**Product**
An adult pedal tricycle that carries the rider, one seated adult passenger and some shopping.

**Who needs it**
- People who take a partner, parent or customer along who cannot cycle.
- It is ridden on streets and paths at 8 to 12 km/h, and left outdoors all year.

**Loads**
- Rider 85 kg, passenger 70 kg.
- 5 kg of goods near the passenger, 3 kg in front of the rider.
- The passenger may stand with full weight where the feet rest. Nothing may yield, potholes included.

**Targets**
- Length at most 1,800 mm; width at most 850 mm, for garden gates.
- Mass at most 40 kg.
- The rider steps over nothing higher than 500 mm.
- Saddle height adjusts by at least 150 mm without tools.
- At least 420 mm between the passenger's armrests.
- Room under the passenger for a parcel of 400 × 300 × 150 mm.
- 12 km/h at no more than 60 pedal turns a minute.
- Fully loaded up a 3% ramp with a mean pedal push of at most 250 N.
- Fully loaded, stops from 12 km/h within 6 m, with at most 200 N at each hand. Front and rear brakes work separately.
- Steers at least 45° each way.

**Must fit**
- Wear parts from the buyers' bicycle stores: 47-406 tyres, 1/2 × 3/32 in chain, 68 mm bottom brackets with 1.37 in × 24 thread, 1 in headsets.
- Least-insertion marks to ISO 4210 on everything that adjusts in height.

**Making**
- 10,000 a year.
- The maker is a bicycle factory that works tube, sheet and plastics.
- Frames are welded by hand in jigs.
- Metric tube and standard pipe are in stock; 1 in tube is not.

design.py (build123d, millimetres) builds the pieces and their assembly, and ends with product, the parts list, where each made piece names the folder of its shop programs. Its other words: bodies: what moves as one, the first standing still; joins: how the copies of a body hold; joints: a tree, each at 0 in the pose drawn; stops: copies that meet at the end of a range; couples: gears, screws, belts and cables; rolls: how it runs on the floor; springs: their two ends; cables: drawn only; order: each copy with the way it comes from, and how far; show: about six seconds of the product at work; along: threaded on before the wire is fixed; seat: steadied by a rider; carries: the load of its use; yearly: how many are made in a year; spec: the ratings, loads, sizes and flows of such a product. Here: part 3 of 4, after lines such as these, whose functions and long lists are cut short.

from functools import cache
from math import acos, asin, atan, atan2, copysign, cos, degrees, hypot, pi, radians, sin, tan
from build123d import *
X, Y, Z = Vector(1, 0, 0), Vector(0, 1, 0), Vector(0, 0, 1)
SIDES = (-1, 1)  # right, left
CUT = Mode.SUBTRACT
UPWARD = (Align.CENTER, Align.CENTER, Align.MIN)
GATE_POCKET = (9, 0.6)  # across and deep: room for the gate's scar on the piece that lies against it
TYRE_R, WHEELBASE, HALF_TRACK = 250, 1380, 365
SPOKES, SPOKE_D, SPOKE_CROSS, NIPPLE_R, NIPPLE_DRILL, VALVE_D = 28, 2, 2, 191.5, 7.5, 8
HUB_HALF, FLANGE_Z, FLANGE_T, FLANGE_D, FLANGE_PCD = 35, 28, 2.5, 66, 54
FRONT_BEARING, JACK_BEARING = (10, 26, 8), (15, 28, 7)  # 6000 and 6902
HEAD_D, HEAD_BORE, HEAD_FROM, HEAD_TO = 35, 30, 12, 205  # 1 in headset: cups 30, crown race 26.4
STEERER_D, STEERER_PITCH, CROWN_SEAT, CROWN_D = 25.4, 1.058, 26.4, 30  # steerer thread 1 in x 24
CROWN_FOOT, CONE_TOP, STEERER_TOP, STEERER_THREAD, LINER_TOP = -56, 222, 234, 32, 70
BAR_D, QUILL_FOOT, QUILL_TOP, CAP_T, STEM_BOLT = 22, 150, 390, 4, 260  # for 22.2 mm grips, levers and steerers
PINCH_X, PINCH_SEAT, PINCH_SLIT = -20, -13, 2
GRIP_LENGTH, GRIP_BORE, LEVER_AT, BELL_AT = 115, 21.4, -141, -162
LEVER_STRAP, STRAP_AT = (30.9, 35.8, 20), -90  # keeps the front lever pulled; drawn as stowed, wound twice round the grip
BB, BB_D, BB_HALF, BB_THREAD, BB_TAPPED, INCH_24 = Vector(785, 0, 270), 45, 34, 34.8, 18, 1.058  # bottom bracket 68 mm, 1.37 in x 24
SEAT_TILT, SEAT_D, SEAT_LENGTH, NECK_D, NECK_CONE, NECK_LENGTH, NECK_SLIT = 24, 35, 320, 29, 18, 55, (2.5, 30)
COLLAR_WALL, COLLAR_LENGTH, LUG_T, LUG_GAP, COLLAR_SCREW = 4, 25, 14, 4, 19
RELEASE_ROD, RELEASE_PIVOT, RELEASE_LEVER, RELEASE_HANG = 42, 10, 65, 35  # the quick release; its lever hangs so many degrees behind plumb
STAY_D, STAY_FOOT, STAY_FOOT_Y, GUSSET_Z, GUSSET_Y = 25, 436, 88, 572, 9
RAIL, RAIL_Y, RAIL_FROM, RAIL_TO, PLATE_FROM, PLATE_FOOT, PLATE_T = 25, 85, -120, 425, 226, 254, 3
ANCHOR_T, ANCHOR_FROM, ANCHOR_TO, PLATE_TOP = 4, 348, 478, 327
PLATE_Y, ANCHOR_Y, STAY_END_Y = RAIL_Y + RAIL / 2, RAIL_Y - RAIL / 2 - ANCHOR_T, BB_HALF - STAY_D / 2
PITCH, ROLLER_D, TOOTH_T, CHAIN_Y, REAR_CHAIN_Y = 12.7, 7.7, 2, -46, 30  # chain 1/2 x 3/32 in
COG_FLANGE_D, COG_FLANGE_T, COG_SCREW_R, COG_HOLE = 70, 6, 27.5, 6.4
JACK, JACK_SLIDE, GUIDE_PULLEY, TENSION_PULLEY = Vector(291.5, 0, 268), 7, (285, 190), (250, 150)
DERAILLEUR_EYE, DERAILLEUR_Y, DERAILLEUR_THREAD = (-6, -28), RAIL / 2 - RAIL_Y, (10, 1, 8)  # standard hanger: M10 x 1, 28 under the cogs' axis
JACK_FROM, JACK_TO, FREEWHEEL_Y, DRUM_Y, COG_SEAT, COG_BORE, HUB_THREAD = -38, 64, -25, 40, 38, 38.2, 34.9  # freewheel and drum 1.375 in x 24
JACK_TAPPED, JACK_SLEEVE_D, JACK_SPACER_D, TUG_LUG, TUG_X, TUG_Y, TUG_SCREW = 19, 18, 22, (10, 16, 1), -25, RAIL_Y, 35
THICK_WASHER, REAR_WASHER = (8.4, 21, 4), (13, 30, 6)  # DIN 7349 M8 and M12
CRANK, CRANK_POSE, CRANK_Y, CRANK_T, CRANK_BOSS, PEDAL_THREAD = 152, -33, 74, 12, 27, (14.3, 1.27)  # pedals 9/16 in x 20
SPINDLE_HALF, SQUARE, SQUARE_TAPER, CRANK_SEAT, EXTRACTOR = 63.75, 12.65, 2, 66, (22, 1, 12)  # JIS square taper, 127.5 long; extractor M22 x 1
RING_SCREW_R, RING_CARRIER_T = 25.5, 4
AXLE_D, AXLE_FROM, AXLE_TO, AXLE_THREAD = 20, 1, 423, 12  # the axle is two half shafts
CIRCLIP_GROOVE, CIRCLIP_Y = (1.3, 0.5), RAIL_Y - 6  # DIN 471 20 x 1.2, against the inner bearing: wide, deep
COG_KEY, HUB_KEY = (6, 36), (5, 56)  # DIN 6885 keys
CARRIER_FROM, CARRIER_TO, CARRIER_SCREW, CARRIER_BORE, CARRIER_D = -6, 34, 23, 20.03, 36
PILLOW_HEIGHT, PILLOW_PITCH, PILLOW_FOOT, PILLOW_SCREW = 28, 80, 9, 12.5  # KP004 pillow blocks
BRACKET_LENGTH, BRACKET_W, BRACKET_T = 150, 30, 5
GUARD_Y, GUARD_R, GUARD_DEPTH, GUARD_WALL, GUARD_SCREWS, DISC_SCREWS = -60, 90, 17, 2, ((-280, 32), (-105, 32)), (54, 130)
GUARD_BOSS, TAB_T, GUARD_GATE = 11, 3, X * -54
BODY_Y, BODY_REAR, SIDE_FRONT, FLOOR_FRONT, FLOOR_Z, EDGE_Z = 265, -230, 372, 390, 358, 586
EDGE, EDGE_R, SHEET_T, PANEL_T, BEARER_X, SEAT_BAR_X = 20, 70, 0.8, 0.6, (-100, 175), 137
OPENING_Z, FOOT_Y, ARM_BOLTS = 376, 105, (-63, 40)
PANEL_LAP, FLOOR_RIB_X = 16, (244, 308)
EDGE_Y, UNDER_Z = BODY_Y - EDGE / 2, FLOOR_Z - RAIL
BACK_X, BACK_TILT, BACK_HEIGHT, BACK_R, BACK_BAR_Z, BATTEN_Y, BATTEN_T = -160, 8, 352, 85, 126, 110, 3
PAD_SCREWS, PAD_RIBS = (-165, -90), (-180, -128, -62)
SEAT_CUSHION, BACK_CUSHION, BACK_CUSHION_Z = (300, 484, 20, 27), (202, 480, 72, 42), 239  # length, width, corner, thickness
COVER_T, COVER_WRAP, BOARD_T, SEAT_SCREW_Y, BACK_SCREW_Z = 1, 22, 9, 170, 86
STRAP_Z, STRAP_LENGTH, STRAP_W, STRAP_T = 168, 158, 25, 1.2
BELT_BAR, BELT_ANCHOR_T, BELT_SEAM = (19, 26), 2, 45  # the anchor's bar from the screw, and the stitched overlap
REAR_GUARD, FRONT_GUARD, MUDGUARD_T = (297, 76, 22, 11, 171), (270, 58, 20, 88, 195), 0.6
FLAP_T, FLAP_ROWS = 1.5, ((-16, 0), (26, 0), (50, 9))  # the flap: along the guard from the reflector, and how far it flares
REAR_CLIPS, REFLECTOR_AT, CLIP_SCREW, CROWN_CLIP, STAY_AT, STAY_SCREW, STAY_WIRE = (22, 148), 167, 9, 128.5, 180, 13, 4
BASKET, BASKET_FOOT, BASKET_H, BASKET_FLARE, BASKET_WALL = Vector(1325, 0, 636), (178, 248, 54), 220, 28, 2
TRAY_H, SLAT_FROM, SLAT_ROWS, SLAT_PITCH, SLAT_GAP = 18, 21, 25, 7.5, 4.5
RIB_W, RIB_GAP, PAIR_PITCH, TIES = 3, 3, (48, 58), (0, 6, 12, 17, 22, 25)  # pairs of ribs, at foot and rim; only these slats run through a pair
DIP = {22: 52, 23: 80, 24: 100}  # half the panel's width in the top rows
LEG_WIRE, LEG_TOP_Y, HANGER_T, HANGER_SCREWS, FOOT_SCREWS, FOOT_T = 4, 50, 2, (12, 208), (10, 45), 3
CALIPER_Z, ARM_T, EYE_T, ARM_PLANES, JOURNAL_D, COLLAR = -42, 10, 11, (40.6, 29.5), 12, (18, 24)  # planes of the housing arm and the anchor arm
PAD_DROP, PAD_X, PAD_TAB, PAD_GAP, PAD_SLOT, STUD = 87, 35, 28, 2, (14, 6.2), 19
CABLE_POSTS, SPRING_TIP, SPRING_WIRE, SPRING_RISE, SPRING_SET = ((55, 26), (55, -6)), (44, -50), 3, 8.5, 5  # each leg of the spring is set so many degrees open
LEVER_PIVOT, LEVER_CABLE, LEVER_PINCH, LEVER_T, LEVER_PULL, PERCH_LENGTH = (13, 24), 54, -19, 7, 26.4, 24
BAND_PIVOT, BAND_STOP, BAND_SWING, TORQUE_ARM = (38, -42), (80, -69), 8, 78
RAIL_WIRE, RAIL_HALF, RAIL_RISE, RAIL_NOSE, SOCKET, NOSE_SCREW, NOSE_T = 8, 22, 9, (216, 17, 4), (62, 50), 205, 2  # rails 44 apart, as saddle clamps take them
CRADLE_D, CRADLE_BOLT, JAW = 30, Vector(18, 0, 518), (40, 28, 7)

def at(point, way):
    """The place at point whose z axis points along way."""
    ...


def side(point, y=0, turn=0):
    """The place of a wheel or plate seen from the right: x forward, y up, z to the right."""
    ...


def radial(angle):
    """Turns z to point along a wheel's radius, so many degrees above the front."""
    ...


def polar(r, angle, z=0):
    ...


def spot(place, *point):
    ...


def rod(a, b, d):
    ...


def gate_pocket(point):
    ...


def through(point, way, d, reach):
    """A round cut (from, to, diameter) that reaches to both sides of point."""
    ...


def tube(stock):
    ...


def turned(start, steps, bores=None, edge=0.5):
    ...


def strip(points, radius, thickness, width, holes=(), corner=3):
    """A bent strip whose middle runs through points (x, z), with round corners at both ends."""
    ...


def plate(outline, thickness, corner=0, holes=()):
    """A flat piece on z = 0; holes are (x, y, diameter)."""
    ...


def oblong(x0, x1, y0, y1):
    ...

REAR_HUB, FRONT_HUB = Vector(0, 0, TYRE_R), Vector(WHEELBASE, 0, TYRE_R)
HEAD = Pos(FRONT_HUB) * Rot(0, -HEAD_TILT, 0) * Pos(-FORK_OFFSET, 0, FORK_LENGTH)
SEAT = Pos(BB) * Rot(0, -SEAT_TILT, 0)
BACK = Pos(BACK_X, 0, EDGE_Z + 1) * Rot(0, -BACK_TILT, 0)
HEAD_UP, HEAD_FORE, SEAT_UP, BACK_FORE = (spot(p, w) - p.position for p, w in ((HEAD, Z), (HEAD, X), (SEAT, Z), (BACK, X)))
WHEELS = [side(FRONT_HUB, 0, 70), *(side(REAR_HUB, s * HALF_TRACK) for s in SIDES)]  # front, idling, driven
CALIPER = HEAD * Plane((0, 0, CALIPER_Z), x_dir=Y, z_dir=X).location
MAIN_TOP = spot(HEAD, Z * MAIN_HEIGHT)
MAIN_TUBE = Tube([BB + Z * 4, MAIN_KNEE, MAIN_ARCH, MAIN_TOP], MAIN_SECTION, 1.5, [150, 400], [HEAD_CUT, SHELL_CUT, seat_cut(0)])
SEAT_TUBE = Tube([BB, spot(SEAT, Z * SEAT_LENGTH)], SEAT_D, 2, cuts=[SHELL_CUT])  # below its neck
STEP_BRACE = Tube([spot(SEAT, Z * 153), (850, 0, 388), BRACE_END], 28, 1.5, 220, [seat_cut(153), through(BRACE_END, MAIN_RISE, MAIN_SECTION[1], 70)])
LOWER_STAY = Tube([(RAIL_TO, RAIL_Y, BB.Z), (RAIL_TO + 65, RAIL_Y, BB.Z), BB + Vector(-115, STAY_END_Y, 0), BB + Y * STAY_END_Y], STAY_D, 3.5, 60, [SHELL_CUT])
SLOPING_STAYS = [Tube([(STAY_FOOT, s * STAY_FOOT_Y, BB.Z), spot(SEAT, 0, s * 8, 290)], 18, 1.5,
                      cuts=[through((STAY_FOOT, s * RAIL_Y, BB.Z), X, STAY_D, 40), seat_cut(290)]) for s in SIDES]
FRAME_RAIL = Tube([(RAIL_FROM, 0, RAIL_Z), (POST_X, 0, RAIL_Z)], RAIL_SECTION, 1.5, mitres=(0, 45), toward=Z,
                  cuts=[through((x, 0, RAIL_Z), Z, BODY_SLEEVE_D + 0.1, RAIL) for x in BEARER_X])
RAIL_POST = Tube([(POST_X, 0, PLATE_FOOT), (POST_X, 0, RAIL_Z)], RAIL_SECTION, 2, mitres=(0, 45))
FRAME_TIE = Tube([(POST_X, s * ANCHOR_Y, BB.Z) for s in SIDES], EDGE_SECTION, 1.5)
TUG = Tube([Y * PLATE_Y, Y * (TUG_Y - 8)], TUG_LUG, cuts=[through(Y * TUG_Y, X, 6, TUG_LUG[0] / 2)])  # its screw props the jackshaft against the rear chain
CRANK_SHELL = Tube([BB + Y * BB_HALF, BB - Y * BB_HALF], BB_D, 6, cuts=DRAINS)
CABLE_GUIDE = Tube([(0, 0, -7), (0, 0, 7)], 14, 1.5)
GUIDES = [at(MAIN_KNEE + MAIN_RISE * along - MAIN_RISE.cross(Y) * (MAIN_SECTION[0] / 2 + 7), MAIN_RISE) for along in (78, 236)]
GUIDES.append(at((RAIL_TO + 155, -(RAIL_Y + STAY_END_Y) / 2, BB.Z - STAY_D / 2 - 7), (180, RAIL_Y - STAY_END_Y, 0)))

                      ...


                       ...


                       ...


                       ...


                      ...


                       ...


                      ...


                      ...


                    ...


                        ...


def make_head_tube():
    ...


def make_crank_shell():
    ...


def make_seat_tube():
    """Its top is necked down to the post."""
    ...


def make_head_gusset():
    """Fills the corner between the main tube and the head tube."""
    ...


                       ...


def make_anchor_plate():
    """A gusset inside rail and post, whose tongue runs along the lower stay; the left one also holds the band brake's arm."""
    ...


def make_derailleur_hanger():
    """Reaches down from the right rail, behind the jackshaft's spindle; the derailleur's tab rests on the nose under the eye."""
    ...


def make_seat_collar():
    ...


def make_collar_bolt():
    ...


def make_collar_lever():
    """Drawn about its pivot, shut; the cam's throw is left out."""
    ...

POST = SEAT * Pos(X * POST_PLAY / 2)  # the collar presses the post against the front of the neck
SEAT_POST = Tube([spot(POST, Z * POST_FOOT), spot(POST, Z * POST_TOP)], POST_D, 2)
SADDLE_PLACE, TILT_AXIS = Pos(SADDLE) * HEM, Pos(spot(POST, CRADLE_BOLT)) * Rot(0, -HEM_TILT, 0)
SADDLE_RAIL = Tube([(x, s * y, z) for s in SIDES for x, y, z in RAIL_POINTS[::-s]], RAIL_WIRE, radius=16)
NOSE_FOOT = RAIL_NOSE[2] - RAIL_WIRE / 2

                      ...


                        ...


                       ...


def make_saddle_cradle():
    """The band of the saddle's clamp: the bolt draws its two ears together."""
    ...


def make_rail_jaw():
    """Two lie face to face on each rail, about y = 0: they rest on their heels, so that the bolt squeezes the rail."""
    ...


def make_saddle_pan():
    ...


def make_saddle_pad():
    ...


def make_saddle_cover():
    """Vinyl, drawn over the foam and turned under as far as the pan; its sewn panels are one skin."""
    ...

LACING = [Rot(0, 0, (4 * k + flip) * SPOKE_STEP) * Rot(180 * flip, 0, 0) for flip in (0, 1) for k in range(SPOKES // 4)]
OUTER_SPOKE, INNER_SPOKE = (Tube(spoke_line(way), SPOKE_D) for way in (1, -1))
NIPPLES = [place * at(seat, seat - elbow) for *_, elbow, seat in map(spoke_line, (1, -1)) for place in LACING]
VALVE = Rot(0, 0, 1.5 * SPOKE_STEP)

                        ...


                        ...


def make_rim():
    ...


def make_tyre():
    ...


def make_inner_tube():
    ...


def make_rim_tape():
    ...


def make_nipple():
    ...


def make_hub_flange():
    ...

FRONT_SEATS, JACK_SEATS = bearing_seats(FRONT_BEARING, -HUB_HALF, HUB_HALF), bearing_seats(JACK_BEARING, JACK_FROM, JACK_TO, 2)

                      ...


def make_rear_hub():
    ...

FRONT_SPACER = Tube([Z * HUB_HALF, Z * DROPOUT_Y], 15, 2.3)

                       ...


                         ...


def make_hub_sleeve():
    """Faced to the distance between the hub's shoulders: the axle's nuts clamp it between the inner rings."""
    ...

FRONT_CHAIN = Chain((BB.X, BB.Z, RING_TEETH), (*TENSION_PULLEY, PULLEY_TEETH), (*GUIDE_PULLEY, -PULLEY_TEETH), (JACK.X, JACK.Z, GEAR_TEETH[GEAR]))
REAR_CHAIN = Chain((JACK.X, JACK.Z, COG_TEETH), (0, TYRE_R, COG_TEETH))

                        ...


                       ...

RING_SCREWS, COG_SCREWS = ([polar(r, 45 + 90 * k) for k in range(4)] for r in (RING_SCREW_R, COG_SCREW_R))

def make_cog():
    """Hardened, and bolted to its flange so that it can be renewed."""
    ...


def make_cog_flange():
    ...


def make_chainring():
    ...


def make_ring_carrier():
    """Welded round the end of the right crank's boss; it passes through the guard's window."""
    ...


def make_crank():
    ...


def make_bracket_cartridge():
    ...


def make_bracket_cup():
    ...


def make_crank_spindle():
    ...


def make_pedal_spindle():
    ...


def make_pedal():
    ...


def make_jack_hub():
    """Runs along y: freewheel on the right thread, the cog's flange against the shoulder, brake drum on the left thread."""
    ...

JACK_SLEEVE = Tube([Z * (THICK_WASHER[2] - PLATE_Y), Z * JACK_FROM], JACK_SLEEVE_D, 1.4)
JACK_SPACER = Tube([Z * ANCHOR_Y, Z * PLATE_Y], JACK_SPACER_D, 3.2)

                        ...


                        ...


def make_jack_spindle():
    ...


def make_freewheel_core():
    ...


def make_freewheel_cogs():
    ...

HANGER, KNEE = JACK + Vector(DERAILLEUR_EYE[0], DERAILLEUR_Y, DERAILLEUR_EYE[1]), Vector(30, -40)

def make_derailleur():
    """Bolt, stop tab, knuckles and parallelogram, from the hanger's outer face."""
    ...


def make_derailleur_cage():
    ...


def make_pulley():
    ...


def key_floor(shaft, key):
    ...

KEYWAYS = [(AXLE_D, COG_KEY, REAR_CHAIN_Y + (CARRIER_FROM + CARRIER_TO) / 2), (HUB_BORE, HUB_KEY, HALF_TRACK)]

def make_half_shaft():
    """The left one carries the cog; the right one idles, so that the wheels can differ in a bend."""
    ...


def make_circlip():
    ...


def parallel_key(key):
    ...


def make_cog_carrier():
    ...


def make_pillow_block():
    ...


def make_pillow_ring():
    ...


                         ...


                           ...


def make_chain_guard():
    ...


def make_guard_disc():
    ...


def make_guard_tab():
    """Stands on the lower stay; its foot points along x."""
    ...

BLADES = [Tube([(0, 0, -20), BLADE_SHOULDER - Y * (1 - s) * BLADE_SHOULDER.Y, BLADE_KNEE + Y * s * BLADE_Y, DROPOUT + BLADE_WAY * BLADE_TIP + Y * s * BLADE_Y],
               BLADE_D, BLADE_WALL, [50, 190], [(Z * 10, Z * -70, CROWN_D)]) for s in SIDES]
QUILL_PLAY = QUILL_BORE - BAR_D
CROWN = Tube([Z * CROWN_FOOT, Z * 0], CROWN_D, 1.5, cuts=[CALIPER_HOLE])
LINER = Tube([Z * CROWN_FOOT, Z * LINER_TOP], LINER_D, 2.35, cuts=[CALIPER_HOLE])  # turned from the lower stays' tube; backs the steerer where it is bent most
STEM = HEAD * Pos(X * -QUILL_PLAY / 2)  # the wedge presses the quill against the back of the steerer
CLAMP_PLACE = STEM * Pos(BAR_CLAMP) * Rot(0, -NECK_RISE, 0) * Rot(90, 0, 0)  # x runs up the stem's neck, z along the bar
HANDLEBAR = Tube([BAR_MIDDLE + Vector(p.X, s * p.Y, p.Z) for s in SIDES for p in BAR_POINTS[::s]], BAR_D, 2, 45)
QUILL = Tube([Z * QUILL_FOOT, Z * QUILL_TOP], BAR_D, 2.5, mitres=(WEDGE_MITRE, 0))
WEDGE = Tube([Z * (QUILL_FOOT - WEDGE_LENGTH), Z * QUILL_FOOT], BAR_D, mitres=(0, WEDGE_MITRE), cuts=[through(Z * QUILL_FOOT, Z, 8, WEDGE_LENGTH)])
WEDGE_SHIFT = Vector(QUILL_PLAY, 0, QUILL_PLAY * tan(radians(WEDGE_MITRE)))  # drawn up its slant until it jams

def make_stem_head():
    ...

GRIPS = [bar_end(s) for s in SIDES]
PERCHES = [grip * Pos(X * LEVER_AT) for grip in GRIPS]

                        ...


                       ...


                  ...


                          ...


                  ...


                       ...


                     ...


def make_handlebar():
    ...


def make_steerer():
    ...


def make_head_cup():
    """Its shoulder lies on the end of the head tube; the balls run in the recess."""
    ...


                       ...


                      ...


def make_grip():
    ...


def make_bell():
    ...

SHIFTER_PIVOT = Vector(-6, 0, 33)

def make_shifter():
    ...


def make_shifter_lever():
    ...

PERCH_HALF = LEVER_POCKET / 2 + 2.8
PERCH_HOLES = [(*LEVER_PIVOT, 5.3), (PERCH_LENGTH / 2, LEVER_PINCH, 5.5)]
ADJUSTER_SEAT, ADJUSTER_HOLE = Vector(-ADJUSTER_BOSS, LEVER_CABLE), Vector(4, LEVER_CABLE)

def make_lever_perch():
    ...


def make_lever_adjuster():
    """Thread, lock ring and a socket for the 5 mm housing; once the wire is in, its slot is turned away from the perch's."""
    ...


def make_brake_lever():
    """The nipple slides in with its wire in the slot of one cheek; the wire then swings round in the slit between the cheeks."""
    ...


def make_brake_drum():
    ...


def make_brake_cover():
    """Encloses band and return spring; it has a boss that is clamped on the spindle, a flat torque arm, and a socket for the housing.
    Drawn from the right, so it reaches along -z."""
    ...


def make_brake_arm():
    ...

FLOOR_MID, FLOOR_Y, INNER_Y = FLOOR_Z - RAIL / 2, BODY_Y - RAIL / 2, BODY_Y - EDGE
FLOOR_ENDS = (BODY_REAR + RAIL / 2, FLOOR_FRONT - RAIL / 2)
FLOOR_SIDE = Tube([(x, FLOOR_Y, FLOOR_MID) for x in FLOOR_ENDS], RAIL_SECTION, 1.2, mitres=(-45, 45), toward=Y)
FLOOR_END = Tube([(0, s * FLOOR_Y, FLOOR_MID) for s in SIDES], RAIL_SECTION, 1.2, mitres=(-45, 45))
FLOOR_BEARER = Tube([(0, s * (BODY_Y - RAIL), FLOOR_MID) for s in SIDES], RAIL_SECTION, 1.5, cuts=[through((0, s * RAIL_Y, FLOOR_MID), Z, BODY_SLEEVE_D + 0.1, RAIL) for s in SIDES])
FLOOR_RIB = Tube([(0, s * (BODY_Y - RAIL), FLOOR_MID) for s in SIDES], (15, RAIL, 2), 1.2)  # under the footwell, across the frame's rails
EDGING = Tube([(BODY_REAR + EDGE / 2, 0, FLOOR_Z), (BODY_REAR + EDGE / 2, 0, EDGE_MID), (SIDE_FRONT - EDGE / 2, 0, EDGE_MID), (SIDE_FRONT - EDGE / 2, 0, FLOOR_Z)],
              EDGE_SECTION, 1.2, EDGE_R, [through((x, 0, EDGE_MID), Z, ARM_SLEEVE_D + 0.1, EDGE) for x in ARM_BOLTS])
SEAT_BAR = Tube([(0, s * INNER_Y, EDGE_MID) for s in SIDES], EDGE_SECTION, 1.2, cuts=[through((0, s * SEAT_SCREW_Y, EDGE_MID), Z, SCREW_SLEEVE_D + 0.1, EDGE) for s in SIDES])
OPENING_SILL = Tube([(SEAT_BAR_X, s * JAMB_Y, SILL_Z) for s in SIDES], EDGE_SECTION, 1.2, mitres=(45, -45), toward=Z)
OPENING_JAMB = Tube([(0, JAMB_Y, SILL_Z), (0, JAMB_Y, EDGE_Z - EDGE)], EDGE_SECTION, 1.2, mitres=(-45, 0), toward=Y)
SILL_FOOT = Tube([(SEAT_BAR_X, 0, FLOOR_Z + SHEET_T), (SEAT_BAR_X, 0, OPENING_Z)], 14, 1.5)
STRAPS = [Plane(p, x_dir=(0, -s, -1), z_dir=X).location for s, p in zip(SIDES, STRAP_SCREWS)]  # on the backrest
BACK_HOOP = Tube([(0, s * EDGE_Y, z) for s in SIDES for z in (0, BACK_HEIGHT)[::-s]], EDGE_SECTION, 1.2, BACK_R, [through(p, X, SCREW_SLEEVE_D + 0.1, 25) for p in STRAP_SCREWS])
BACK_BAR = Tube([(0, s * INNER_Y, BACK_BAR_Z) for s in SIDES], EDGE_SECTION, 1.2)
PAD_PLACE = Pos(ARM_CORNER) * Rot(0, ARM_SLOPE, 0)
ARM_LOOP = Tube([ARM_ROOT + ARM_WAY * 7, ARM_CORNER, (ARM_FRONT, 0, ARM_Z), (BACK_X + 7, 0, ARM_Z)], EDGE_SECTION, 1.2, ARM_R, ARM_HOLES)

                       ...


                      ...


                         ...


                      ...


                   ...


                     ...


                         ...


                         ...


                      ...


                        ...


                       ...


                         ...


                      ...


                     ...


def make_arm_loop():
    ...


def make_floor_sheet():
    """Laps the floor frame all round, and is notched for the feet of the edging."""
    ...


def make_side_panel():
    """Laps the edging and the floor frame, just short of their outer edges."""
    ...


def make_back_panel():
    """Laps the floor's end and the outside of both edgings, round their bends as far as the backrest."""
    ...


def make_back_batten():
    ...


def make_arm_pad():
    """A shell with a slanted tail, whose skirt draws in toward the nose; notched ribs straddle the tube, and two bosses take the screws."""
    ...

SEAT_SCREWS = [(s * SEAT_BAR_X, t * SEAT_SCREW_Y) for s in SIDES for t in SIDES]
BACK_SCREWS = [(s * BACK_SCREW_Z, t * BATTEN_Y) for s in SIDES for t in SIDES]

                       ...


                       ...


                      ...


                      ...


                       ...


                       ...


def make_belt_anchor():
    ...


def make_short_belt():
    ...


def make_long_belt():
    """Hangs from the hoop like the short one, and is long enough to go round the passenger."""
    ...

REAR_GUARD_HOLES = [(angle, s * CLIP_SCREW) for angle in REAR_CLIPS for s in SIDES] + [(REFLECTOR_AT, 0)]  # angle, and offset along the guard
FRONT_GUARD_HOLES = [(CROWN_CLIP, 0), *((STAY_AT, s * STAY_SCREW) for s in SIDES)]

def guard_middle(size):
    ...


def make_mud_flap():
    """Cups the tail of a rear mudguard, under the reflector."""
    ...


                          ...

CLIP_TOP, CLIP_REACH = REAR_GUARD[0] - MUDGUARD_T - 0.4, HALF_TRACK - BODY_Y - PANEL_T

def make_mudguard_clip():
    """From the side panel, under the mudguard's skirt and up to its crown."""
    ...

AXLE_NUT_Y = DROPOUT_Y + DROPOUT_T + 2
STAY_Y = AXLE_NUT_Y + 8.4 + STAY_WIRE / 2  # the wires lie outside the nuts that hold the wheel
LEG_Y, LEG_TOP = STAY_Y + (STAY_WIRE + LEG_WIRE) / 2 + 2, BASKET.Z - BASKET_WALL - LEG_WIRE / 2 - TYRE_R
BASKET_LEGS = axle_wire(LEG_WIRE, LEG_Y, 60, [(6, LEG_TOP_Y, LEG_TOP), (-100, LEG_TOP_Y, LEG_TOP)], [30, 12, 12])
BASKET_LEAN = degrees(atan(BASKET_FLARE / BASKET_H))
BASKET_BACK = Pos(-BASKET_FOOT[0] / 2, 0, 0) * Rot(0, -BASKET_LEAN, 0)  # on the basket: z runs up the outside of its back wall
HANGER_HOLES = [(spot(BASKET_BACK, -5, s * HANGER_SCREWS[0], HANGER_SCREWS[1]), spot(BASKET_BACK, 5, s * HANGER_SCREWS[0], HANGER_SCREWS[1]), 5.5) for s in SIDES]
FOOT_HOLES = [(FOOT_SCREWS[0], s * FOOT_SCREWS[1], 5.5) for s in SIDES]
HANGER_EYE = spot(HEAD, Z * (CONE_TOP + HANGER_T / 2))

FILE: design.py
def make_basket_legs(): return tube(BASKET_LEGS)
def make_basket_plate(): return plate(oblong(FOOT_SCREWS[0] - 12, FOOT_SCREWS[0] + 12, -LEG_TOP_Y - 6, LEG_TOP_Y + 6), FOOT_T, 4, FOOT_HOLES)

def make_basket_hanger():
    """From under the headset's locknut to the basket's back wall."""
    back = Pos(BASKET - HANGER_EYE) * BASKET_BACK
    top = spot(back, -HANGER_T / 2, 0, HANGER_SCREWS[1] + 8)
    knee = Axis((0, 0, 0), HEAD_FORE).intersect(Axis(top, spot(back, Z) - back.position))
    holes = [through((0, 0, 0), HEAD_UP, STEERER_D + 0.2, 3), *((a + BASKET - HANGER_EYE, b + BASKET - HANGER_EYE, d) for a, b, d in HANGER_HOLES)]
    return strip([(p.X, p.Z) for p in (HEAD_FORE * -20, knee, top)], 4, HANGER_T, 42, holes, 6)


def basket_form(grow, low, high):
    """The basket's flaring form between two heights, grown outward."""
    out = grow + BASKET_FLARE * low / BASKET_H
    with BuildPart() as part:
        with BuildSketch(Plane.XY.offset(low)):
            RectangleRounded(BASKET_FOOT[0] + 2 * out, BASKET_FOOT[1] + 2 * out, BASKET_FOOT[2] + out)
        extrude(amount=high - low)
        draft(part.faces().filter_by(lambda f: abs(f.normal_at().Z) < 0.1), Plane.XY.offset(low), -BASKET_LEAN)
    return part.part


def basket_windows():
    """One quarter's: slots between pairs of ribs that fan out, and slits within the pairs. The top band dips to a panel in front, and behind for the hanger."""
    flat_x, flat_y = (size / 2 - BASKET_FOOT[2] for size in BASKET_FOOT[:2])
    pair, windows = RIB_GAP / 2 + RIB_W, []

    def rib(k, z):
        return k * (PAIR_PITCH[0] + (PAIR_PITCH[1] - PAIR_PITCH[0]) * z / BASKET_H)

    def rows(first, last):
        return SLAT_FROM + first * SLAT_PITCH, SLAT_FROM + last * SLAT_PITCH + SLAT_GAP

    for out, along, reach, half, pairs, panel in ((X, Y, flat_x, flat_y, 3, DIP), (Y, X, flat_y, flat_x, 2, {})):
        outlines = []
        for k in range(pairs):
            for row in range(SLAT_ROWS):
                corner = half + (BASKET_FOOT[2] + BASKET_FLARE * rows(row, row)[1] / BASKET_H) * sin(radians(45)) + 1
                outlines.append([(max(rib(k, z) + pair, panel.get(row, 0)), rib(k + 1, z) - pair if k < pairs - 1 else corner, z) for z in rows(row, row)])
            outlines += [[(max(rib(k, z) - RIB_GAP / 2, panel.get(last - 1, 0)), rib(k, z) + RIB_GAP / 2, z) for z in rows(first, last - 1)] for first, last in zip(TIES, TIES[1:])]
        for (a, b, low), (c, d, high) in (one for one in outlines if one[0][1] > one[0][0] + 1):
            corners = [out * (reach + BASKET_FOOT[2] / 2) + along * u + Z * z for u, z in ((a, low), (b, low), (d, high), (c, high))]
            windows.append(Solid.extrude(Face(Wire.make_polygon(corners)), out * 60))
    return windows


def basket_shell():
    with BuildPart() as part:
        add(basket_form(0, 0, BASKET_H))
        add([basket_form(-BASKET_WALL, BASKET_WALL, BASKET_H), *(rod(*through((x, y, 0), Z, d, 3)) for x, y, d in FOOT_HOLES)], mode=CUT)
    return part.part


def make_basket():
    quarter = basket_windows()
    half = [*quarter, *(window.mirror(Plane.XZ) for window in quarter)]
    with BuildPart() as part:
        add(basket_shell())
        add([*half, *(Rot(0, 0, 180) * window for window in half), *(rod(*hole) for hole in HANGER_HOLES)], mode=CUT)
    return part.part

def tray_body():
    with BuildPart() as part:
        add(basket_form(BASKET_WALL, -BASKET_WALL, TRAY_H))
        fillet(part.edges().group_by(Axis.Z)[0], 3)
    return part.part

def make_basket_tray():
    with BuildPart() as part:
        add(tray_body())
        add([basket_form(0, 0, SLAT_FROM), gate_pocket(Z * -GATE_POCKET[1])], mode=CUT)
        add([rod(*through((x, y, 0), Z, d, 3)) for x, y, d in FOOT_HOLES], mode=CUT)
    return part.part


def make_basket_rim():
    """A flat ring on top of the wall, with a lip down its outer edge and a tongue inside the wall."""
    length, width, corner = (size + n * BASKET_FLARE for size, n in zip(BASKET_FOOT, (2, 2, 1)))
    with BuildPart() as part:
        with BuildSketch(Plane.XY.offset(-3)):
            RectangleRounded(length + 20, width + 20, corner + 10)
        extrude(amount=5.5, taper=5)
        fillet(part.edges().group_by(Axis.Z)[-1], 2)
        with BuildSketch():
            for grow, mode in ((7.5, Mode.ADD), (-2.4, CUT)):
                RectangleRounded(length + 2 * grow, width + 2 * grow, corner + grow, mode=mode)
        extrude(amount=-3, mode=CUT)
        with BuildSketch(Plane.XY.offset(-3)):
            RectangleRounded(length - 8, width - 8, corner - 4)
        extrude(amount=5.5, taper=-3, mode=CUT)
    return part.part


def make_reflector():
    return turned(-9, [(5, 0), (46, 10)], edge=0.6)


# ---------------------------------------------------------------- Standard parts

HEXAGONS = {5: (8, 3.5, 4.7, 1.5), 6: (10, 4, 5.2, 1.8), 8: (13, 5.3, 6.8, 2.4), 10: (16, 6.4, 8.4, 3), 12: (18, 7.5, 10.8, 3.6),
            STEERER_D: (32, 0, 11, 0)}  # across flats, head, nut, nylon ring


def nut(d):
    with BuildPart() as part:
        with BuildSketch():
            RegularPolygon(HEXAGONS[d][0] / 2, 6, major_radius=False)
            Circle(d / 2, mode=CUT)
        extrude(amount=HEXAGONS[d][2])
    return part.part


def lock_nut(d):
    flats, _, height, collar = HEXAGONS[d]
    with BuildPart() as part:
        add([nut(d), Pos(Z * height) * ring(d, 0.87 * flats, collar)])
    return part.part


def make_pillow_nut():
    with BuildPart() as part:
        with BuildSketch():
            RegularPolygon(7, 6, major_radius=False)
        extrude(amount=6.5)
        add(rod(Z * 0, Z * -0.8, 10.4))
        Hole(4)
    return part.part


def bolt(d, length, flange=0):
    with BuildPart() as part:
        with BuildSketch():
            RegularPolygon(HEXAGONS[d][0] / 2, 6, major_radius=False)
        extrude(amount=HEXAGONS[d][1] + flange)
        add(rod(Z * 0, Z * -length, d))
        if flange:
            add(rod(Z * 0, Z * flange, 2 * d + 2))
    return part.part


def screw(d, length, head_d, head_h):
    with BuildPart() as part:
        Cylinder(head_d / 2, head_h, align=UPWARD)
        chamfer(part.edges().group_by(Axis.Z)[-1], min(head_h / 2, head_d / 6))
        add(rod(Z * 0, Z * -length, d))
    return part.part


def ring(bore, outer, height):
    return turned(0, [(outer, height)], [(bore, height)], 0)


def washer(d):
    return ring(*{5: (5.3, 15, 1.2), 8: (8.4, 16, 1.6), 10: (10.5, 20, 2)}[d])


def bearing_rings(size):
    bore, outer, width = size
    race = bore + 0.32 * (outer - bore)
    return ring(bore, race, width), ring(race + 0.6, outer, width)


# ---------------------------------------------------------------- Assembly

def each(piece, places):
    return [place * piece for place in places]


def lifted(places, height):
    return [place * Pos(Z * height) for place in places]


def flipped(s):
    """Turns a piece of the left side round for the right."""
    return Rot(0, 0, 90 - 90 * s)


def mirrored(s, height):
    """Rolls a piece of the left side over for the right, about its own height."""
    return Pos(Z * height) * Rot(90 - 90 * s, 0, 0) * Pos(Z * -height)


JACK_PLACE, SHAFTS = Pos(JACK) * Rot(-90, 0, 0), [Pos(REAR_HUB) * Rot(-90 * s, 0, 0) for s in SIDES]
JACK_BEARINGS = [JACK_PLACE * Pos(Z * z) for z in (JACK_FROM, JACK_SEATS[1][1], JACK_TO - JACK_BEARING[2])]
CRANKS = [Pos(BB) * Rot(0, -CRANK_POSE, 0) * Rot(0, 90 + 90 * s, 0) * Rot(-90 * s, 0, 0) * Pos(Z * CRANK_Y) for s in SIDES]
PEDALS = [Pos(spot(crank, CRANK, 0, CRANK_T / 2)) * Rot(-90 * s, 0, 0) for s, crank in zip(SIDES, CRANKS)]
PULLEYS = [Vector(x, CHAIN_Y, z) for x, z in (TENSION_PULLEY, GUIDE_PULLEY)]
PILLOWS = [Pos(REAR_HUB + Y * s * y) * flipped(s * way) * Rot(90, 0, 0) for s in SIDES for y, way in ((RAIL_Y, -1), (FLOOR_Y, 1))]
BAND_ARM = side(JACK) * Pos(*BAND_PIVOT, -ANCHOR_Y - 4.2)
GUARD = side(BB, GUARD_Y + GUARD_DEPTH)
GUARD_TABS = [Pos(BB.X + x, GUARD_Y + GUARD_WALL + inward, BB.Z + STAY_D / 2) * Rot(0, 0, 90 * s) for s, (x, _), inward in zip(SIDES, GUARD_SCREWS, (TAB_T, GUARD_BOSS))]
RING_PLACE = CRANKS[0] * Pos(Z * -CRANK_BOSS)
COLLAR_PLACE = SEAT * Pos(Z * (SEAT_LENGTH + NECK_LENGTH - COLLAR_LENGTH)) * Rot(0, 0, 180)
COLLAR_ENDS = [Plane(spot(COLLAR_PLACE, COLLAR_SCREW, -s * (LUG_GAP / 2 + LUG_T), COLLAR_LENGTH / 2), x_dir=(-Z).rotate(Axis.Y, RELEASE_HANG), z_dir=Y * s).location for s in SIDES]
RELEASE = COLLAR_ENDS[1] * Pos(Z * RELEASE_PIVOT)
PINCH_BOLT = CLAMP_PLACE * at((PINCH_X, PINCH_SEAT, 0), -Y)
PILLOW_BOLTS = [place * at((s * PILLOW_PITCH / 2, PILLOW_HEIGHT - PILLOW_FOOT, 0), -Y) for place in PILLOWS for s in SIDES]
PLATE_SCREWS = [at(JACK + Vector(x, y, 0), Y * y) for x, y in ((0, -PLATE_Y - PLATE_T), (0, PLATE_Y + PLATE_T), (TORQUE_ARM, ANCHOR_Y + ANCHOR_T))]
COGS = [side(hub, REAR_CHAIN_Y, turn) * Rot(90 - 90 * s, 0, 0) for s, hub, turn in zip(SIDES, (JACK, REAR_HUB), REAR_CHAIN.turns)]  # z points away from the flange
JAWS = [TILT_AXIS * Pos(Y * s * RAIL_HALF) * flipped(s * way) for way in (1, -1) for s in SIDES]  # inner, then outer
REFLECTORS = [Pos(REAR_HUB + Y * s * HALF_TRACK) * radial(REFLECTOR_AT) * Pos(Z * REAR_GUARD[0]) for s in SIDES]
SHIFTER = GRIPS[0] * Pos(X * BELL_AT)
SEAT_PLACE = Pos(Z * EDGE_Z)
BACK_PLACE = BACK * Pos(BATTEN_T - EDGE / 2 + 2, 0, BACK_CUSHION_Z) * Rot(0, 90, 0)
BELTS, ARM_PADS = [BACK * place for place in STRAPS], [Pos(Y * s * EDGE_Y) * PAD_PLACE for s in SIDES]
UNDER_ARMS = [place * at((x, 0, -EDGE / 2), -Z) for place in ARM_PADS for x in PAD_SCREWS]
REAR_GUARDS = [Pos(REAR_HUB + Y * s * HALF_TRACK) for s in SIDES]
CLIP_SCREWS = [hub * radial(angle) * Pos(x, 0, 0) for hub in REAR_GUARDS for angle, x in REAR_GUARD_HOLES[:-1]]
FRONT_SCREWS = [Pos(FRONT_HUB) * radial(angle) * Pos(x, 0, FRONT_GUARD[0]) for angle, x in FRONT_GUARD_HOLES]
PADS = [CALIPER * Plane((s * PAD_TAB, -PAD_DROP, PAD_X), x_dir=Z, z_dir=X * -s).location for s in (1, -1)]
ADJUSTER = CALIPER * at((CABLE_POSTS[0][0], CABLE_POSTS[0][1] + 9.2, PAD_X), Y)
ANCHOR = CALIPER * Pos(*CABLE_POSTS[1], ARM_PLANES[1] + ARM_T / 2)
BODY_BOLTS = [Vector(x, s * RAIL_Y, FLOOR_Z + SHEET_T) for x in BEARER_X for s in SIDES]
ARM_SCREWS = [Vector(x, s * EDGE_Y, EDGE_Z + EDGE) for s in SIDES for x in ARM_BOLTS]
BODY_ENDS = [*(Pos(p) for p in BODY_BOLTS), *(at(p - Z * (2 * RAIL + SHEET_T), -Z) for p in BODY_BOLTS)]
BASKET_SCREWS = [Pos(BASKET) * BASKET_BACK * at((0, s * HANGER_SCREWS[0], HANGER_SCREWS[1]), X) for s in SIDES]
BASKET_HEADS = [place * Pos(Z * BASKET_WALL) for place in (*(Pos(BASKET) * Pos(x, y) for x, y, _ in FOOT_HOLES), *BASKET_SCREWS)]

if __name__ == "__main__":
    assembly = Compound(children=[
        MAIN_TUBE.place * make_main_tube(),  # Main tube-1
        HEAD * make_head_tube(),  # Head tube-1
        CRANK_SHELL.place * make_crank_shell(),  # Crank shell-1
        SEAT_TUBE.place * make_seat_tube(),  # Seat tube-1
        STEP_BRACE.place * make_step_brace(),  # Step brace-1
        *each(make_head_gusset(), [side(MAIN_TOP, s * (GUSSET_Y + 1) + 1) for s in SIDES]),  # Head gusset
        *each(make_lower_stay(), [mirrored(s, BB.Z) * LOWER_STAY.place for s in SIDES]),  # Lower stay
        SLOPING_STAYS[0].place * make_right_stay(),  # Right stay-1
        SLOPING_STAYS[1].place * make_left_stay(),  # Left stay-1
        *each(make_rail_post(), [Pos(Y * s * RAIL_Y) * RAIL_POST.place for s in SIDES]),  # Rail post
        *each(make_frame_rail(), [Pos(Y * s * RAIL_Y) * FRAME_RAIL.place for s in SIDES]),  # Frame rail
        FRAME_TIE.place * make_frame_tie(),  # Frame tie-1
        *each(make_side_plate(), [side(JACK, y) for y in (-PLATE_Y, PLATE_Y + PLATE_T)]),  # Side plate
        *each(make_anchor_plate(), [side(JACK, y) for y in (-ANCHOR_Y, ANCHOR_Y + ANCHOR_T)]),  # Anchor plate
        *each(make_tug_lug(), [Pos(JACK + X * TUG_X) * flipped(s) * TUG.place for s in SIDES]),  # Tug lug
        side(JACK, DERAILLEUR_Y + DERAILLEUR_THREAD[2]) * make_derailleur_hanger(),  # Derailleur hanger-1
        *each(make_centre_bracket(), [Pos(REAR_HUB + Y * s * RAIL_Y) for s in SIDES]),  # Centre bracket
        *each(make_cable_guide(), [place * CABLE_GUIDE.place for place in GUIDES]),  # Cable guide
        *each(make_guard_tab(), GUARD_TABS),  # Guard tab

        *each(make_floor_side(), [mirrored(s, FLOOR_MID) * FLOOR_SIDE.place for s in SIDES]),  # Floor side
        *each(make_floor_end(), [Pos(X * x) * flipped(s) * FLOOR_END.place for s, x in zip(SIDES, FLOOR_ENDS)]),  # Floor end
        *each(make_floor_bearer(), [Pos(X * x) * FLOOR_BEARER.place for x in BEARER_X]),  # Floor bearer
        *each(make_floor_rib(), [Pos(X * x) * FLOOR_RIB.place for x in FLOOR_RIB_X]),  # Floor rib
        Pos(Z * FLOOR_Z) * make_floor_sheet(),  # Floor sheet-1
        *each(make_edging(), [Pos(Y * s * EDGE_Y) * EDGING.place for s in SIDES]),  # Edging
        *each(make_side_panel(), [side(Z * FLOOR_Z, s * (BODY_Y + PANEL_T / 2) + PANEL_T / 2) for s in SIDES]),  # Side panel
        Pos(BODY_REAR, 0, FLOOR_Z) * make_back_panel(),  # Back panel-1
        *each(make_seat_bar(), [Pos(X * s * SEAT_BAR_X) * SEAT_BAR.place for s in SIDES]),  # Seat bar
        OPENING_SILL.place * make_opening_sill(),  # Opening sill-1
        *each(make_opening_jamb(), [Pos(X * SEAT_BAR_X) * flipped(s) * OPENING_JAMB.place for s in SIDES]),  # Opening jamb
        *each(make_sill_foot(), [Pos(Y * s * FOOT_Y) * SILL_FOOT.place for s in SIDES]),  # Sill foot
        *each(make_axle_bracket(), [Pos(REAR_HUB + Y * s * FLOOR_Y) for s in SIDES]),  # Axle bracket
        *each(make_mudguard_clip(), [Pos(REAR_HUB + Y * s * (BODY_Y + PANEL_T)) * radial(angle) * Pos(Z * CLIP_TOP) * Rot(0, 0, 90 * s) for s in SIDES for angle in REAR_CLIPS]),  # Mudguard clip
        *each(make_body_sleeve(), [Pos(p.X, p.Y, z) for z in (UNDER_Z - RAIL, UNDER_Z) for p in BODY_BOLTS]),  # Body sleeve
        *each(washer(8), BODY_ENDS),  # Body washer
        *each(bolt(8, 65), lifted(BODY_ENDS[:4], 1.6)),  # Body bolt
        *each(lock_nut(8), lifted(BODY_ENDS[4:], 1.6)),  # Body nut

        BACK * BACK_HOOP.place * make_back_hoop(),  # Back hoop-1

        BACK * BACK_BAR.place * make_back_bar(),  # Back bar-1
        *each(make_back_batten(), [BACK_PLACE * Pos(0, s * BATTEN_Y, -BATTEN_T) * Rot(0, 0, 180) for s in SIDES]),  # Back batten
        *each(make_arm_loop(), [Pos(Y * s * EDGE_Y) * ARM_LOOP.place for s in SIDES]),  # Arm loop
        *each(make_arm_pad(), ARM_PADS),  # Arm pad
        *each(screw(4.2, 28, 8, 3.4), UNDER_ARMS),  # Pad screw
        *each(make_arm_sleeve(), [Pos(p.X, p.Y, z) for z in (EDGE_Z - EDGE, EDGE_Z) for p in ARM_SCREWS]),  # Arm sleeve
        *each(make_screw_sleeve(), lifted([*(SEAT_PLACE * Pos(*p) for p in SEAT_SCREWS), *BELTS, *UNDER_ARMS], -EDGE)),  # Screw sleeve
        *each(bolt(6, 50), [Pos(p) for p in ARM_SCREWS]),  # Arm bolt
        *each(lock_nut(6), [at(p - Z * 2 * EDGE, -Z) for p in ARM_SCREWS]),  # Arm nut
        SEAT_PLACE * Pos(Z * COVER_T) * make_seat_board(),  # Seat board-1
        SEAT_PLACE * make_seat_foam(),  # Seat foam-1
        SEAT_PLACE * make_seat_cover(),  # Seat cover-1
        *each(screw(4.2, 30, 8, 3.4), [SEAT_PLACE * at((*p, -EDGE), -Z) for p in SEAT_SCREWS]),  # Seat screw
        BACK_PLACE * Pos(Z * COVER_T) * make_back_board(),  # Back board-1
        BACK_PLACE * make_back_foam(),  # Back foam-1
        BACK_PLACE * make_back_cover(),  # Back cover-1
        *each(screw(4.2, 13, 8, 3.4), [BACK_PLACE * at((*p, -BATTEN_T), -Z) for p in BACK_SCREWS]),  # Back screw
        BELTS[0] * make_long_belt(),  # Long belt-1
        BELTS[1] * make_short_belt(),  # Short belt-1
        *each(washer(5), BELTS),  # Belt washer
        *each(make_belt_anchor(), lifted(BELTS, STRAP_T)),  # Belt anchor
        *each(screw(5, 30, 9.5, 2.75), lifted(BELTS, STRAP_T + BELT_ANCHOR_T)),  # Belt screw
        *each(lock_nut(5), [place * at(Z * -EDGE, -Z) for place in BELTS]),  # Belt nut

        *each(make_rear_mudguard(), [hub * radial(guard_middle(REAR_GUARD)) for hub in REAR_GUARDS]),  # Rear mudguard
        *each(screw(5, 10, 9.5, 2.75), [place * Pos(Z * (REAR_GUARD[0] - 0.05)) for place in CLIP_SCREWS]),  # Mudguard screw
        *each(lock_nut(5), [place * at(Z * (CLIP_TOP - 2), -Z) for place in CLIP_SCREWS]),  # Mudguard nut
        *each(make_mud_flap(), REFLECTORS),  # Mud flap
        *each(make_reflector(), lifted(REFLECTORS, FLAP_T)),  # Reflector
        *each(lock_nut(5), [place * at(Z * -(MUDGUARD_T + 0.03), -Z) for place in REFLECTORS]),  # Reflector nut

        *each(make_rim(), WHEELS),  # Rim
        *each(make_tyre(), WHEELS),  # Tyre
        *each(make_inner_tube(), [wheel * VALVE for wheel in WHEELS]),  # Inner tube
        *each(make_rim_tape(), [wheel * VALVE for wheel in WHEELS]),  # Rim tape
        *each(make_outer_spoke(), [wheel * place * OUTER_SPOKE.place for wheel in WHEELS for place in LACING]),  # Outer spoke
        *each(make_inner_spoke(), [wheel * place * INNER_SPOKE.place for wheel in WHEELS for place in LACING]),  # Inner spoke
        *each(make_nipple(), [wheel * place for wheel in WHEELS for place in NIPPLES]),  # Nipple
        *each(make_hub_flange(), [wheel * place * Pos(Z * (FLANGE_Z - FLANGE_T / 2)) for wheel in WHEELS for place in LACING[::SPOKES // 4]]),  # Hub flange
        WHEELS[0] * make_front_hub(),  # Front hub-1
        *each(make_rear_hub(), WHEELS[1:]),  # Rear hub
        side(FRONT_HUB) * make_front_axle(),  # Front axle-1
        side(FRONT_HUB) * make_hub_sleeve(),  # Hub sleeve-1
        *each(bearing_rings(FRONT_BEARING)[0], [at(FRONT_HUB + Y * s * HUB_HALF, Y * -s) for s in SIDES]),  # Front inner ring
        *each(bearing_rings(FRONT_BEARING)[1], [at(FRONT_HUB + Y * s * HUB_HALF, Y * -s) for s in SIDES]),  # Front outer ring
        *each(make_front_spacer(), [at(FRONT_HUB, Y * s) * FRONT_SPACER.place for s in SIDES]),  # Front spacer
        *each(washer(10), [at(FRONT_HUB + Y * s * y, Y * s) for y in (AXLE_NUT_Y - 2, STAY_Y + STAY_WIRE / 2, LEG_Y + LEG_WIRE / 2) for s in SIDES]),  # Front washer
        *each(nut(10), [at(FRONT_HUB + Y * s * AXLE_NUT_Y, Y * s) for s in SIDES]),  # Front nut
        *each(lock_nut(10), [at(FRONT_HUB + Y * s * (LEG_Y + LEG_WIRE / 2 + 2), Y * s) for s in SIDES]),  # Stay nut

        *each(make_half_shaft(), SHAFTS),  # Half shaft
        SHAFTS[1] * Pos(key_floor(*KEYWAYS[0][:2]), 0, KEYWAYS[0][2]) * parallel_key(COG_KEY),  # Cog key-1
        *each(parallel_key(HUB_KEY), [shaft * Pos(key_floor(*KEYWAYS[1][:2]), 0, KEYWAYS[1][2]) for shaft in SHAFTS]),  # Hub key
        SHAFTS[1] * Pos(Z * REAR_CHAIN_Y) * make_cog_carrier(),  # Cog carrier-1
        SHAFTS[1] * at((0, AXLE_D / 2, REAR_CHAIN_Y + CARRIER_SCREW), Y) * Pos(Z * 8) * turned(-8, [(6, 0)]),  # Carrier screw-1
        *each(make_cog(), COGS),  # Cog
        *each(make_cog_flange(), lifted(COGS, -TOOTH_T / 2 - COG_FLANGE_T)),  # Cog flange
        *each(screw(6, 16, 10.5, 3.3), [cog * Pos(p + Z * TOOTH_T / 2) for cog in COGS for p in COG_SCREWS]),  # Cog screw
        *each(lock_nut(6), [cog * at(p - Z * (TOOTH_T / 2 + COG_FLANGE_T), -Z) for cog in COGS for p in COG_SCREWS]),  # Cog nut
        *each(make_circlip(), lifted(SHAFTS, CIRCLIP_Y - 1.2)),  # Circlip
        *each(ring(*REAR_WASHER), lifted(SHAFTS, HALF_TRACK + HUB_HALF)),  # Rear washer
        *each(lock_nut(AXLE_THREAD), lifted(SHAFTS, HALF_TRACK + HUB_HALF + REAR_WASHER[2])),  # Rear nut
        *each(make_pillow_block(), PILLOWS),  # Pillow block
        *each(make_pillow_ring(), PILLOWS),  # Pillow ring
        *each(turned(-5, [(5, 0)]), [place * at((0, -AXLE_D / 2 - 5, PILLOW_SCREW), -Y) for place in PILLOWS]),  # Pillow screw
        *each(bolt(8, 25, flange=2), PILLOW_BOLTS),  # Pillow bolt
        *each(make_pillow_nut(), [place * at(Z * -(PILLOW_FOOT + BRACKET_T), -Z) for place in PILLOW_BOLTS]),  # Pillow nut

        JACK_PLACE * make_jack_spindle(),  # Jack spindle-1
        JACK_PLACE * make_jack_hub(),  # Jack hub-1
        *each(bearing_rings(JACK_BEARING)[0], JACK_BEARINGS),  # Jack inner ring
        *each(bearing_rings(JACK_BEARING)[1], JACK_BEARINGS),  # Jack outer ring
        JACK_PLACE * JACK_SLEEVE.place * make_jack_sleeve(),  # Jack sleeve-1
        JACK_PLACE * JACK_SPACER.place * make_jack_spacer(),  # Jack spacer-1
        JACK_PLACE * Pos(Z * -PLATE_Y) * ring(*THICK_WASHER),  # Jack washer-1
        *each(bolt(8, 20, flange=2), PLATE_SCREWS[:2]),  # Plate screw
        PLATE_SCREWS[2] * bolt(8, 16),  # Torque arm screw-1
        PLATE_SCREWS[2] * at(Z * -(ANCHOR_T + 3), -Z) * lock_nut(8),  # Torque arm nut-1
        *each(bolt(6, TUG_SCREW), [at(JACK + Vector(-d / 2 - TUG_SCREW, s * TUG_Y, 0), -X) for s, d in zip(SIDES, (JACK_SLEEVE_D, JACK_SPACER_D))]),  # Tug screw
        *each(nut(6), [at(JACK + Vector(TUG_X - TUG_LUG[0] / 2, s * TUG_Y, 0), -X) for s in SIDES]),  # Tug nut
        side(JACK) * make_freewheel_core(),  # Freewheel core-1
        side(JACK, 0, FRONT_CHAIN.turns[3]) * make_freewheel_cogs(),  # Freewheel cogs-1
        JACK_PLACE * make_brake_drum(),  # Brake drum-1
        side(JACK) * make_brake_cover(),  # Brake cover-1
        BAND_ARM * make_brake_arm(),  # Brake arm-1
        side(HANGER) * make_derailleur(),  # Derailleur-1
        side(HANGER) * make_derailleur_cage(),  # Derailleur cage-1
        *each(make_pulley(), [side(p, 0, turn) for p, turn in zip(PULLEYS, FRONT_CHAIN.turns[1:])]),  # Pulley
        side(Y * CHAIN_Y) * make_front_chain(),  # Front chain-1
        side(Y * REAR_CHAIN_Y) * make_rear_chain(),  # Rear chain-1

        side(BB) * make_bracket_cartridge(),  # Bracket cartridge-1
        side(BB) * make_bracket_cup(),  # Bracket cup-1
        side(BB, 0, CRANK_POSE) * make_crank_spindle(),  # Crank spindle-1
        RING_PLACE * make_ring_carrier(),  # Ring carrier-1
        side(BB, CHAIN_Y, CRANK_POSE) * make_chainring(),  # Chainring-1
        *each(screw(6, 12, 10.5, 3.3), [RING_PLACE * Pos(p + Z * RING_CARRIER_T) for p in RING_SCREWS]),  # Ring screw
        *each(nut(6), [RING_PLACE * at(p - Z * TOOTH_T, -Z) for p in RING_SCREWS]),  # Ring nut
        CRANKS[0] * make_crank(),  # Right crank-1
        CRANKS[1] * make_crank(),  # Left crank-1
        *each(screw(8, 15, 18, 8), lifted(CRANKS, CRANK_SEAT - CRANK_Y)),  # Crank screw
        *each(make_pedal_spindle(), PEDALS),  # Pedal spindle
        *each(make_pedal(), PEDALS),  # Pedal
        GUARD * make_chain_guard(),  # Chain guard-1
        GUARD * Pos(Z * GUARD_DEPTH) * make_guard_disc(),  # Guard disc-1
        *each(screw(2.9, 9.5, 5.5, 2.4), [GUARD * Pos(polar(DISC_SCREWS[0], DISC_SCREWS[1] + turn, GUARD_DEPTH + 2)) for turn in (0, 180)]),  # Disc screw
        GUARD * Pos(*GUARD_SCREWS[0], GUARD_DEPTH) * screw(5, 12, 9.5, 2.75),  # Guard screw-1
        GUARD * at((*GUARD_SCREWS[0], GUARD_DEPTH - GUARD_WALL - TAB_T), -Z) * lock_nut(5),  # Guard nut-1
        GUARD * at((*GUARD_SCREWS[1], GUARD_DEPTH - GUARD_WALL - GUARD_BOSS - TAB_T), -Z) * screw(4.2, 13, 8, 3.4),  # Boss screw-1

        SEAT_POST.place * make_seat_post(),  # Seat post-1
        COLLAR_PLACE * make_seat_collar(),  # Seat collar-1
        COLLAR_ENDS[1] * make_collar_bolt(),  # Collar bolt-1
        RELEASE * make_collar_lever(),  # Collar lever-1
        COLLAR_ENDS[0] * turned(0, [(17, 10)], [(6, 10)], 1),  # Collar nut-1
        POST * make_saddle_cradle(),  # Saddle cradle-1
        *each(make_rail_jaw(), JAWS),  # Rail jaw
        TILT_AXIS * at(Y * -(RAIL_HALF + JAW[2]), -Y) * bolt(8, 70),  # Cradle bolt-1
        TILT_AXIS * at(Y * (RAIL_HALF + JAW[2]), Y) * lock_nut(8),  # Cradle nut-1
        SADDLE_PLACE * SADDLE_RAIL.place * make_saddle_rail(),  # Saddle rail-1
        SADDLE_PLACE * make_saddle_pan(),  # Saddle pan-1
        SADDLE_PLACE * make_saddle_pad(),  # Saddle pad-1
        SADDLE_PLACE * make_saddle_cover(),  # Saddle cover-1

        SADDLE_PLACE * Pos(NOSE_SCREW, 0, NOSE_FOOT - NOSE_T) * make_nose_plate(),  # Nose plate-1
        SADDLE_PLACE * at((NOSE_SCREW, 0, NOSE_FOOT - NOSE_T), -Z) * screw(4.8, 19, 9.1, 4),  # Nose screw-1

        HEAD * make_steerer(),  # Steerer-1
        HEAD * CROWN.place * make_crown(),  # Crown-1
        HEAD * LINER.place * make_steerer_liner(),  # Steerer liner-1
        HEAD * BLADES[0].place * make_right_blade(),  # Right blade-1
        HEAD * BLADES[1].place * make_left_blade(),  # Left blade-1
        *each(make_head_cup(), [HEAD * at(Z * z, Z * s) for z, s in ((HEAD_FROM, -1), (HEAD_TO, 1))]),  # Head cup
        HEAD * make_crown_race(),  # Crown race-1
        HEAD * make_head_cone(),  # Head cone-1
        HEAD * Pos(Z * (CONE_TOP + HANGER_T)) * nut(STEERER_D),  # Head locknut-1
        STEM * QUILL.place * make_quill(),  # Quill-1
        CLAMP_PLACE * make_stem_head(),  # Stem head-1
        STEM * Pos(Z * QUILL_TOP) * make_stem_cap(),  # Stem cap-1
        STEM * Pos(WEDGE_SHIFT) * WEDGE.place * make_stem_wedge(),  # Stem wedge-1
        STEM * Pos(QUILL_PLAY, 0, QUILL_TOP + CAP_T) * bolt(8, STEM_BOLT),  # Stem bolt-1
        PINCH_BOLT * bolt(8, 25),  # Pinch bolt-1
        HANDLEBAR.place * make_handlebar(),  # Handlebar-1
        *each(make_grip(), [grip * Rot(0, 90, 0) for grip in GRIPS]),  # Grip
        GRIPS[0] * Pos(X * STRAP_AT) * Rot(0, 90, 0) * ring(*LEVER_STRAP),  # Lever strap-1
        SHIFTER * make_shifter(),  # Shifter-1
        SHIFTER * Pos(SHIFTER_PIVOT) * make_shifter_lever(),  # Shifter lever-1
        GRIPS[1] * Pos(X * BELL_AT) * Rot(180, 0, 0) * make_bell(),  # Bell-1
        *each(make_lever_perch(), PERCHES),  # Lever perch
        *each(make_lever_adjuster(), [place * at(ADJUSTER_SEAT, -X) for place in PERCHES]),  # Lever adjuster
        *each(make_brake_lever(), [place * Pos(*LEVER_PIVOT) for place in PERCHES]),  # Brake lever
        *each(screw(5, 20, 9.5, 2.75), [place * at((x, y, -s * PERCH_HALF), Z * -s) for s, place in zip(SIDES, PERCHES) for x, y, _ in PERCH_HOLES]),  # Lever screw
        *each(lock_nut(5), [place * at((x, y, s * PERCH_HALF), Z * s) for s, place in zip(SIDES, PERCHES) for x, y, _ in PERCH_HOLES]),  # Lever nut
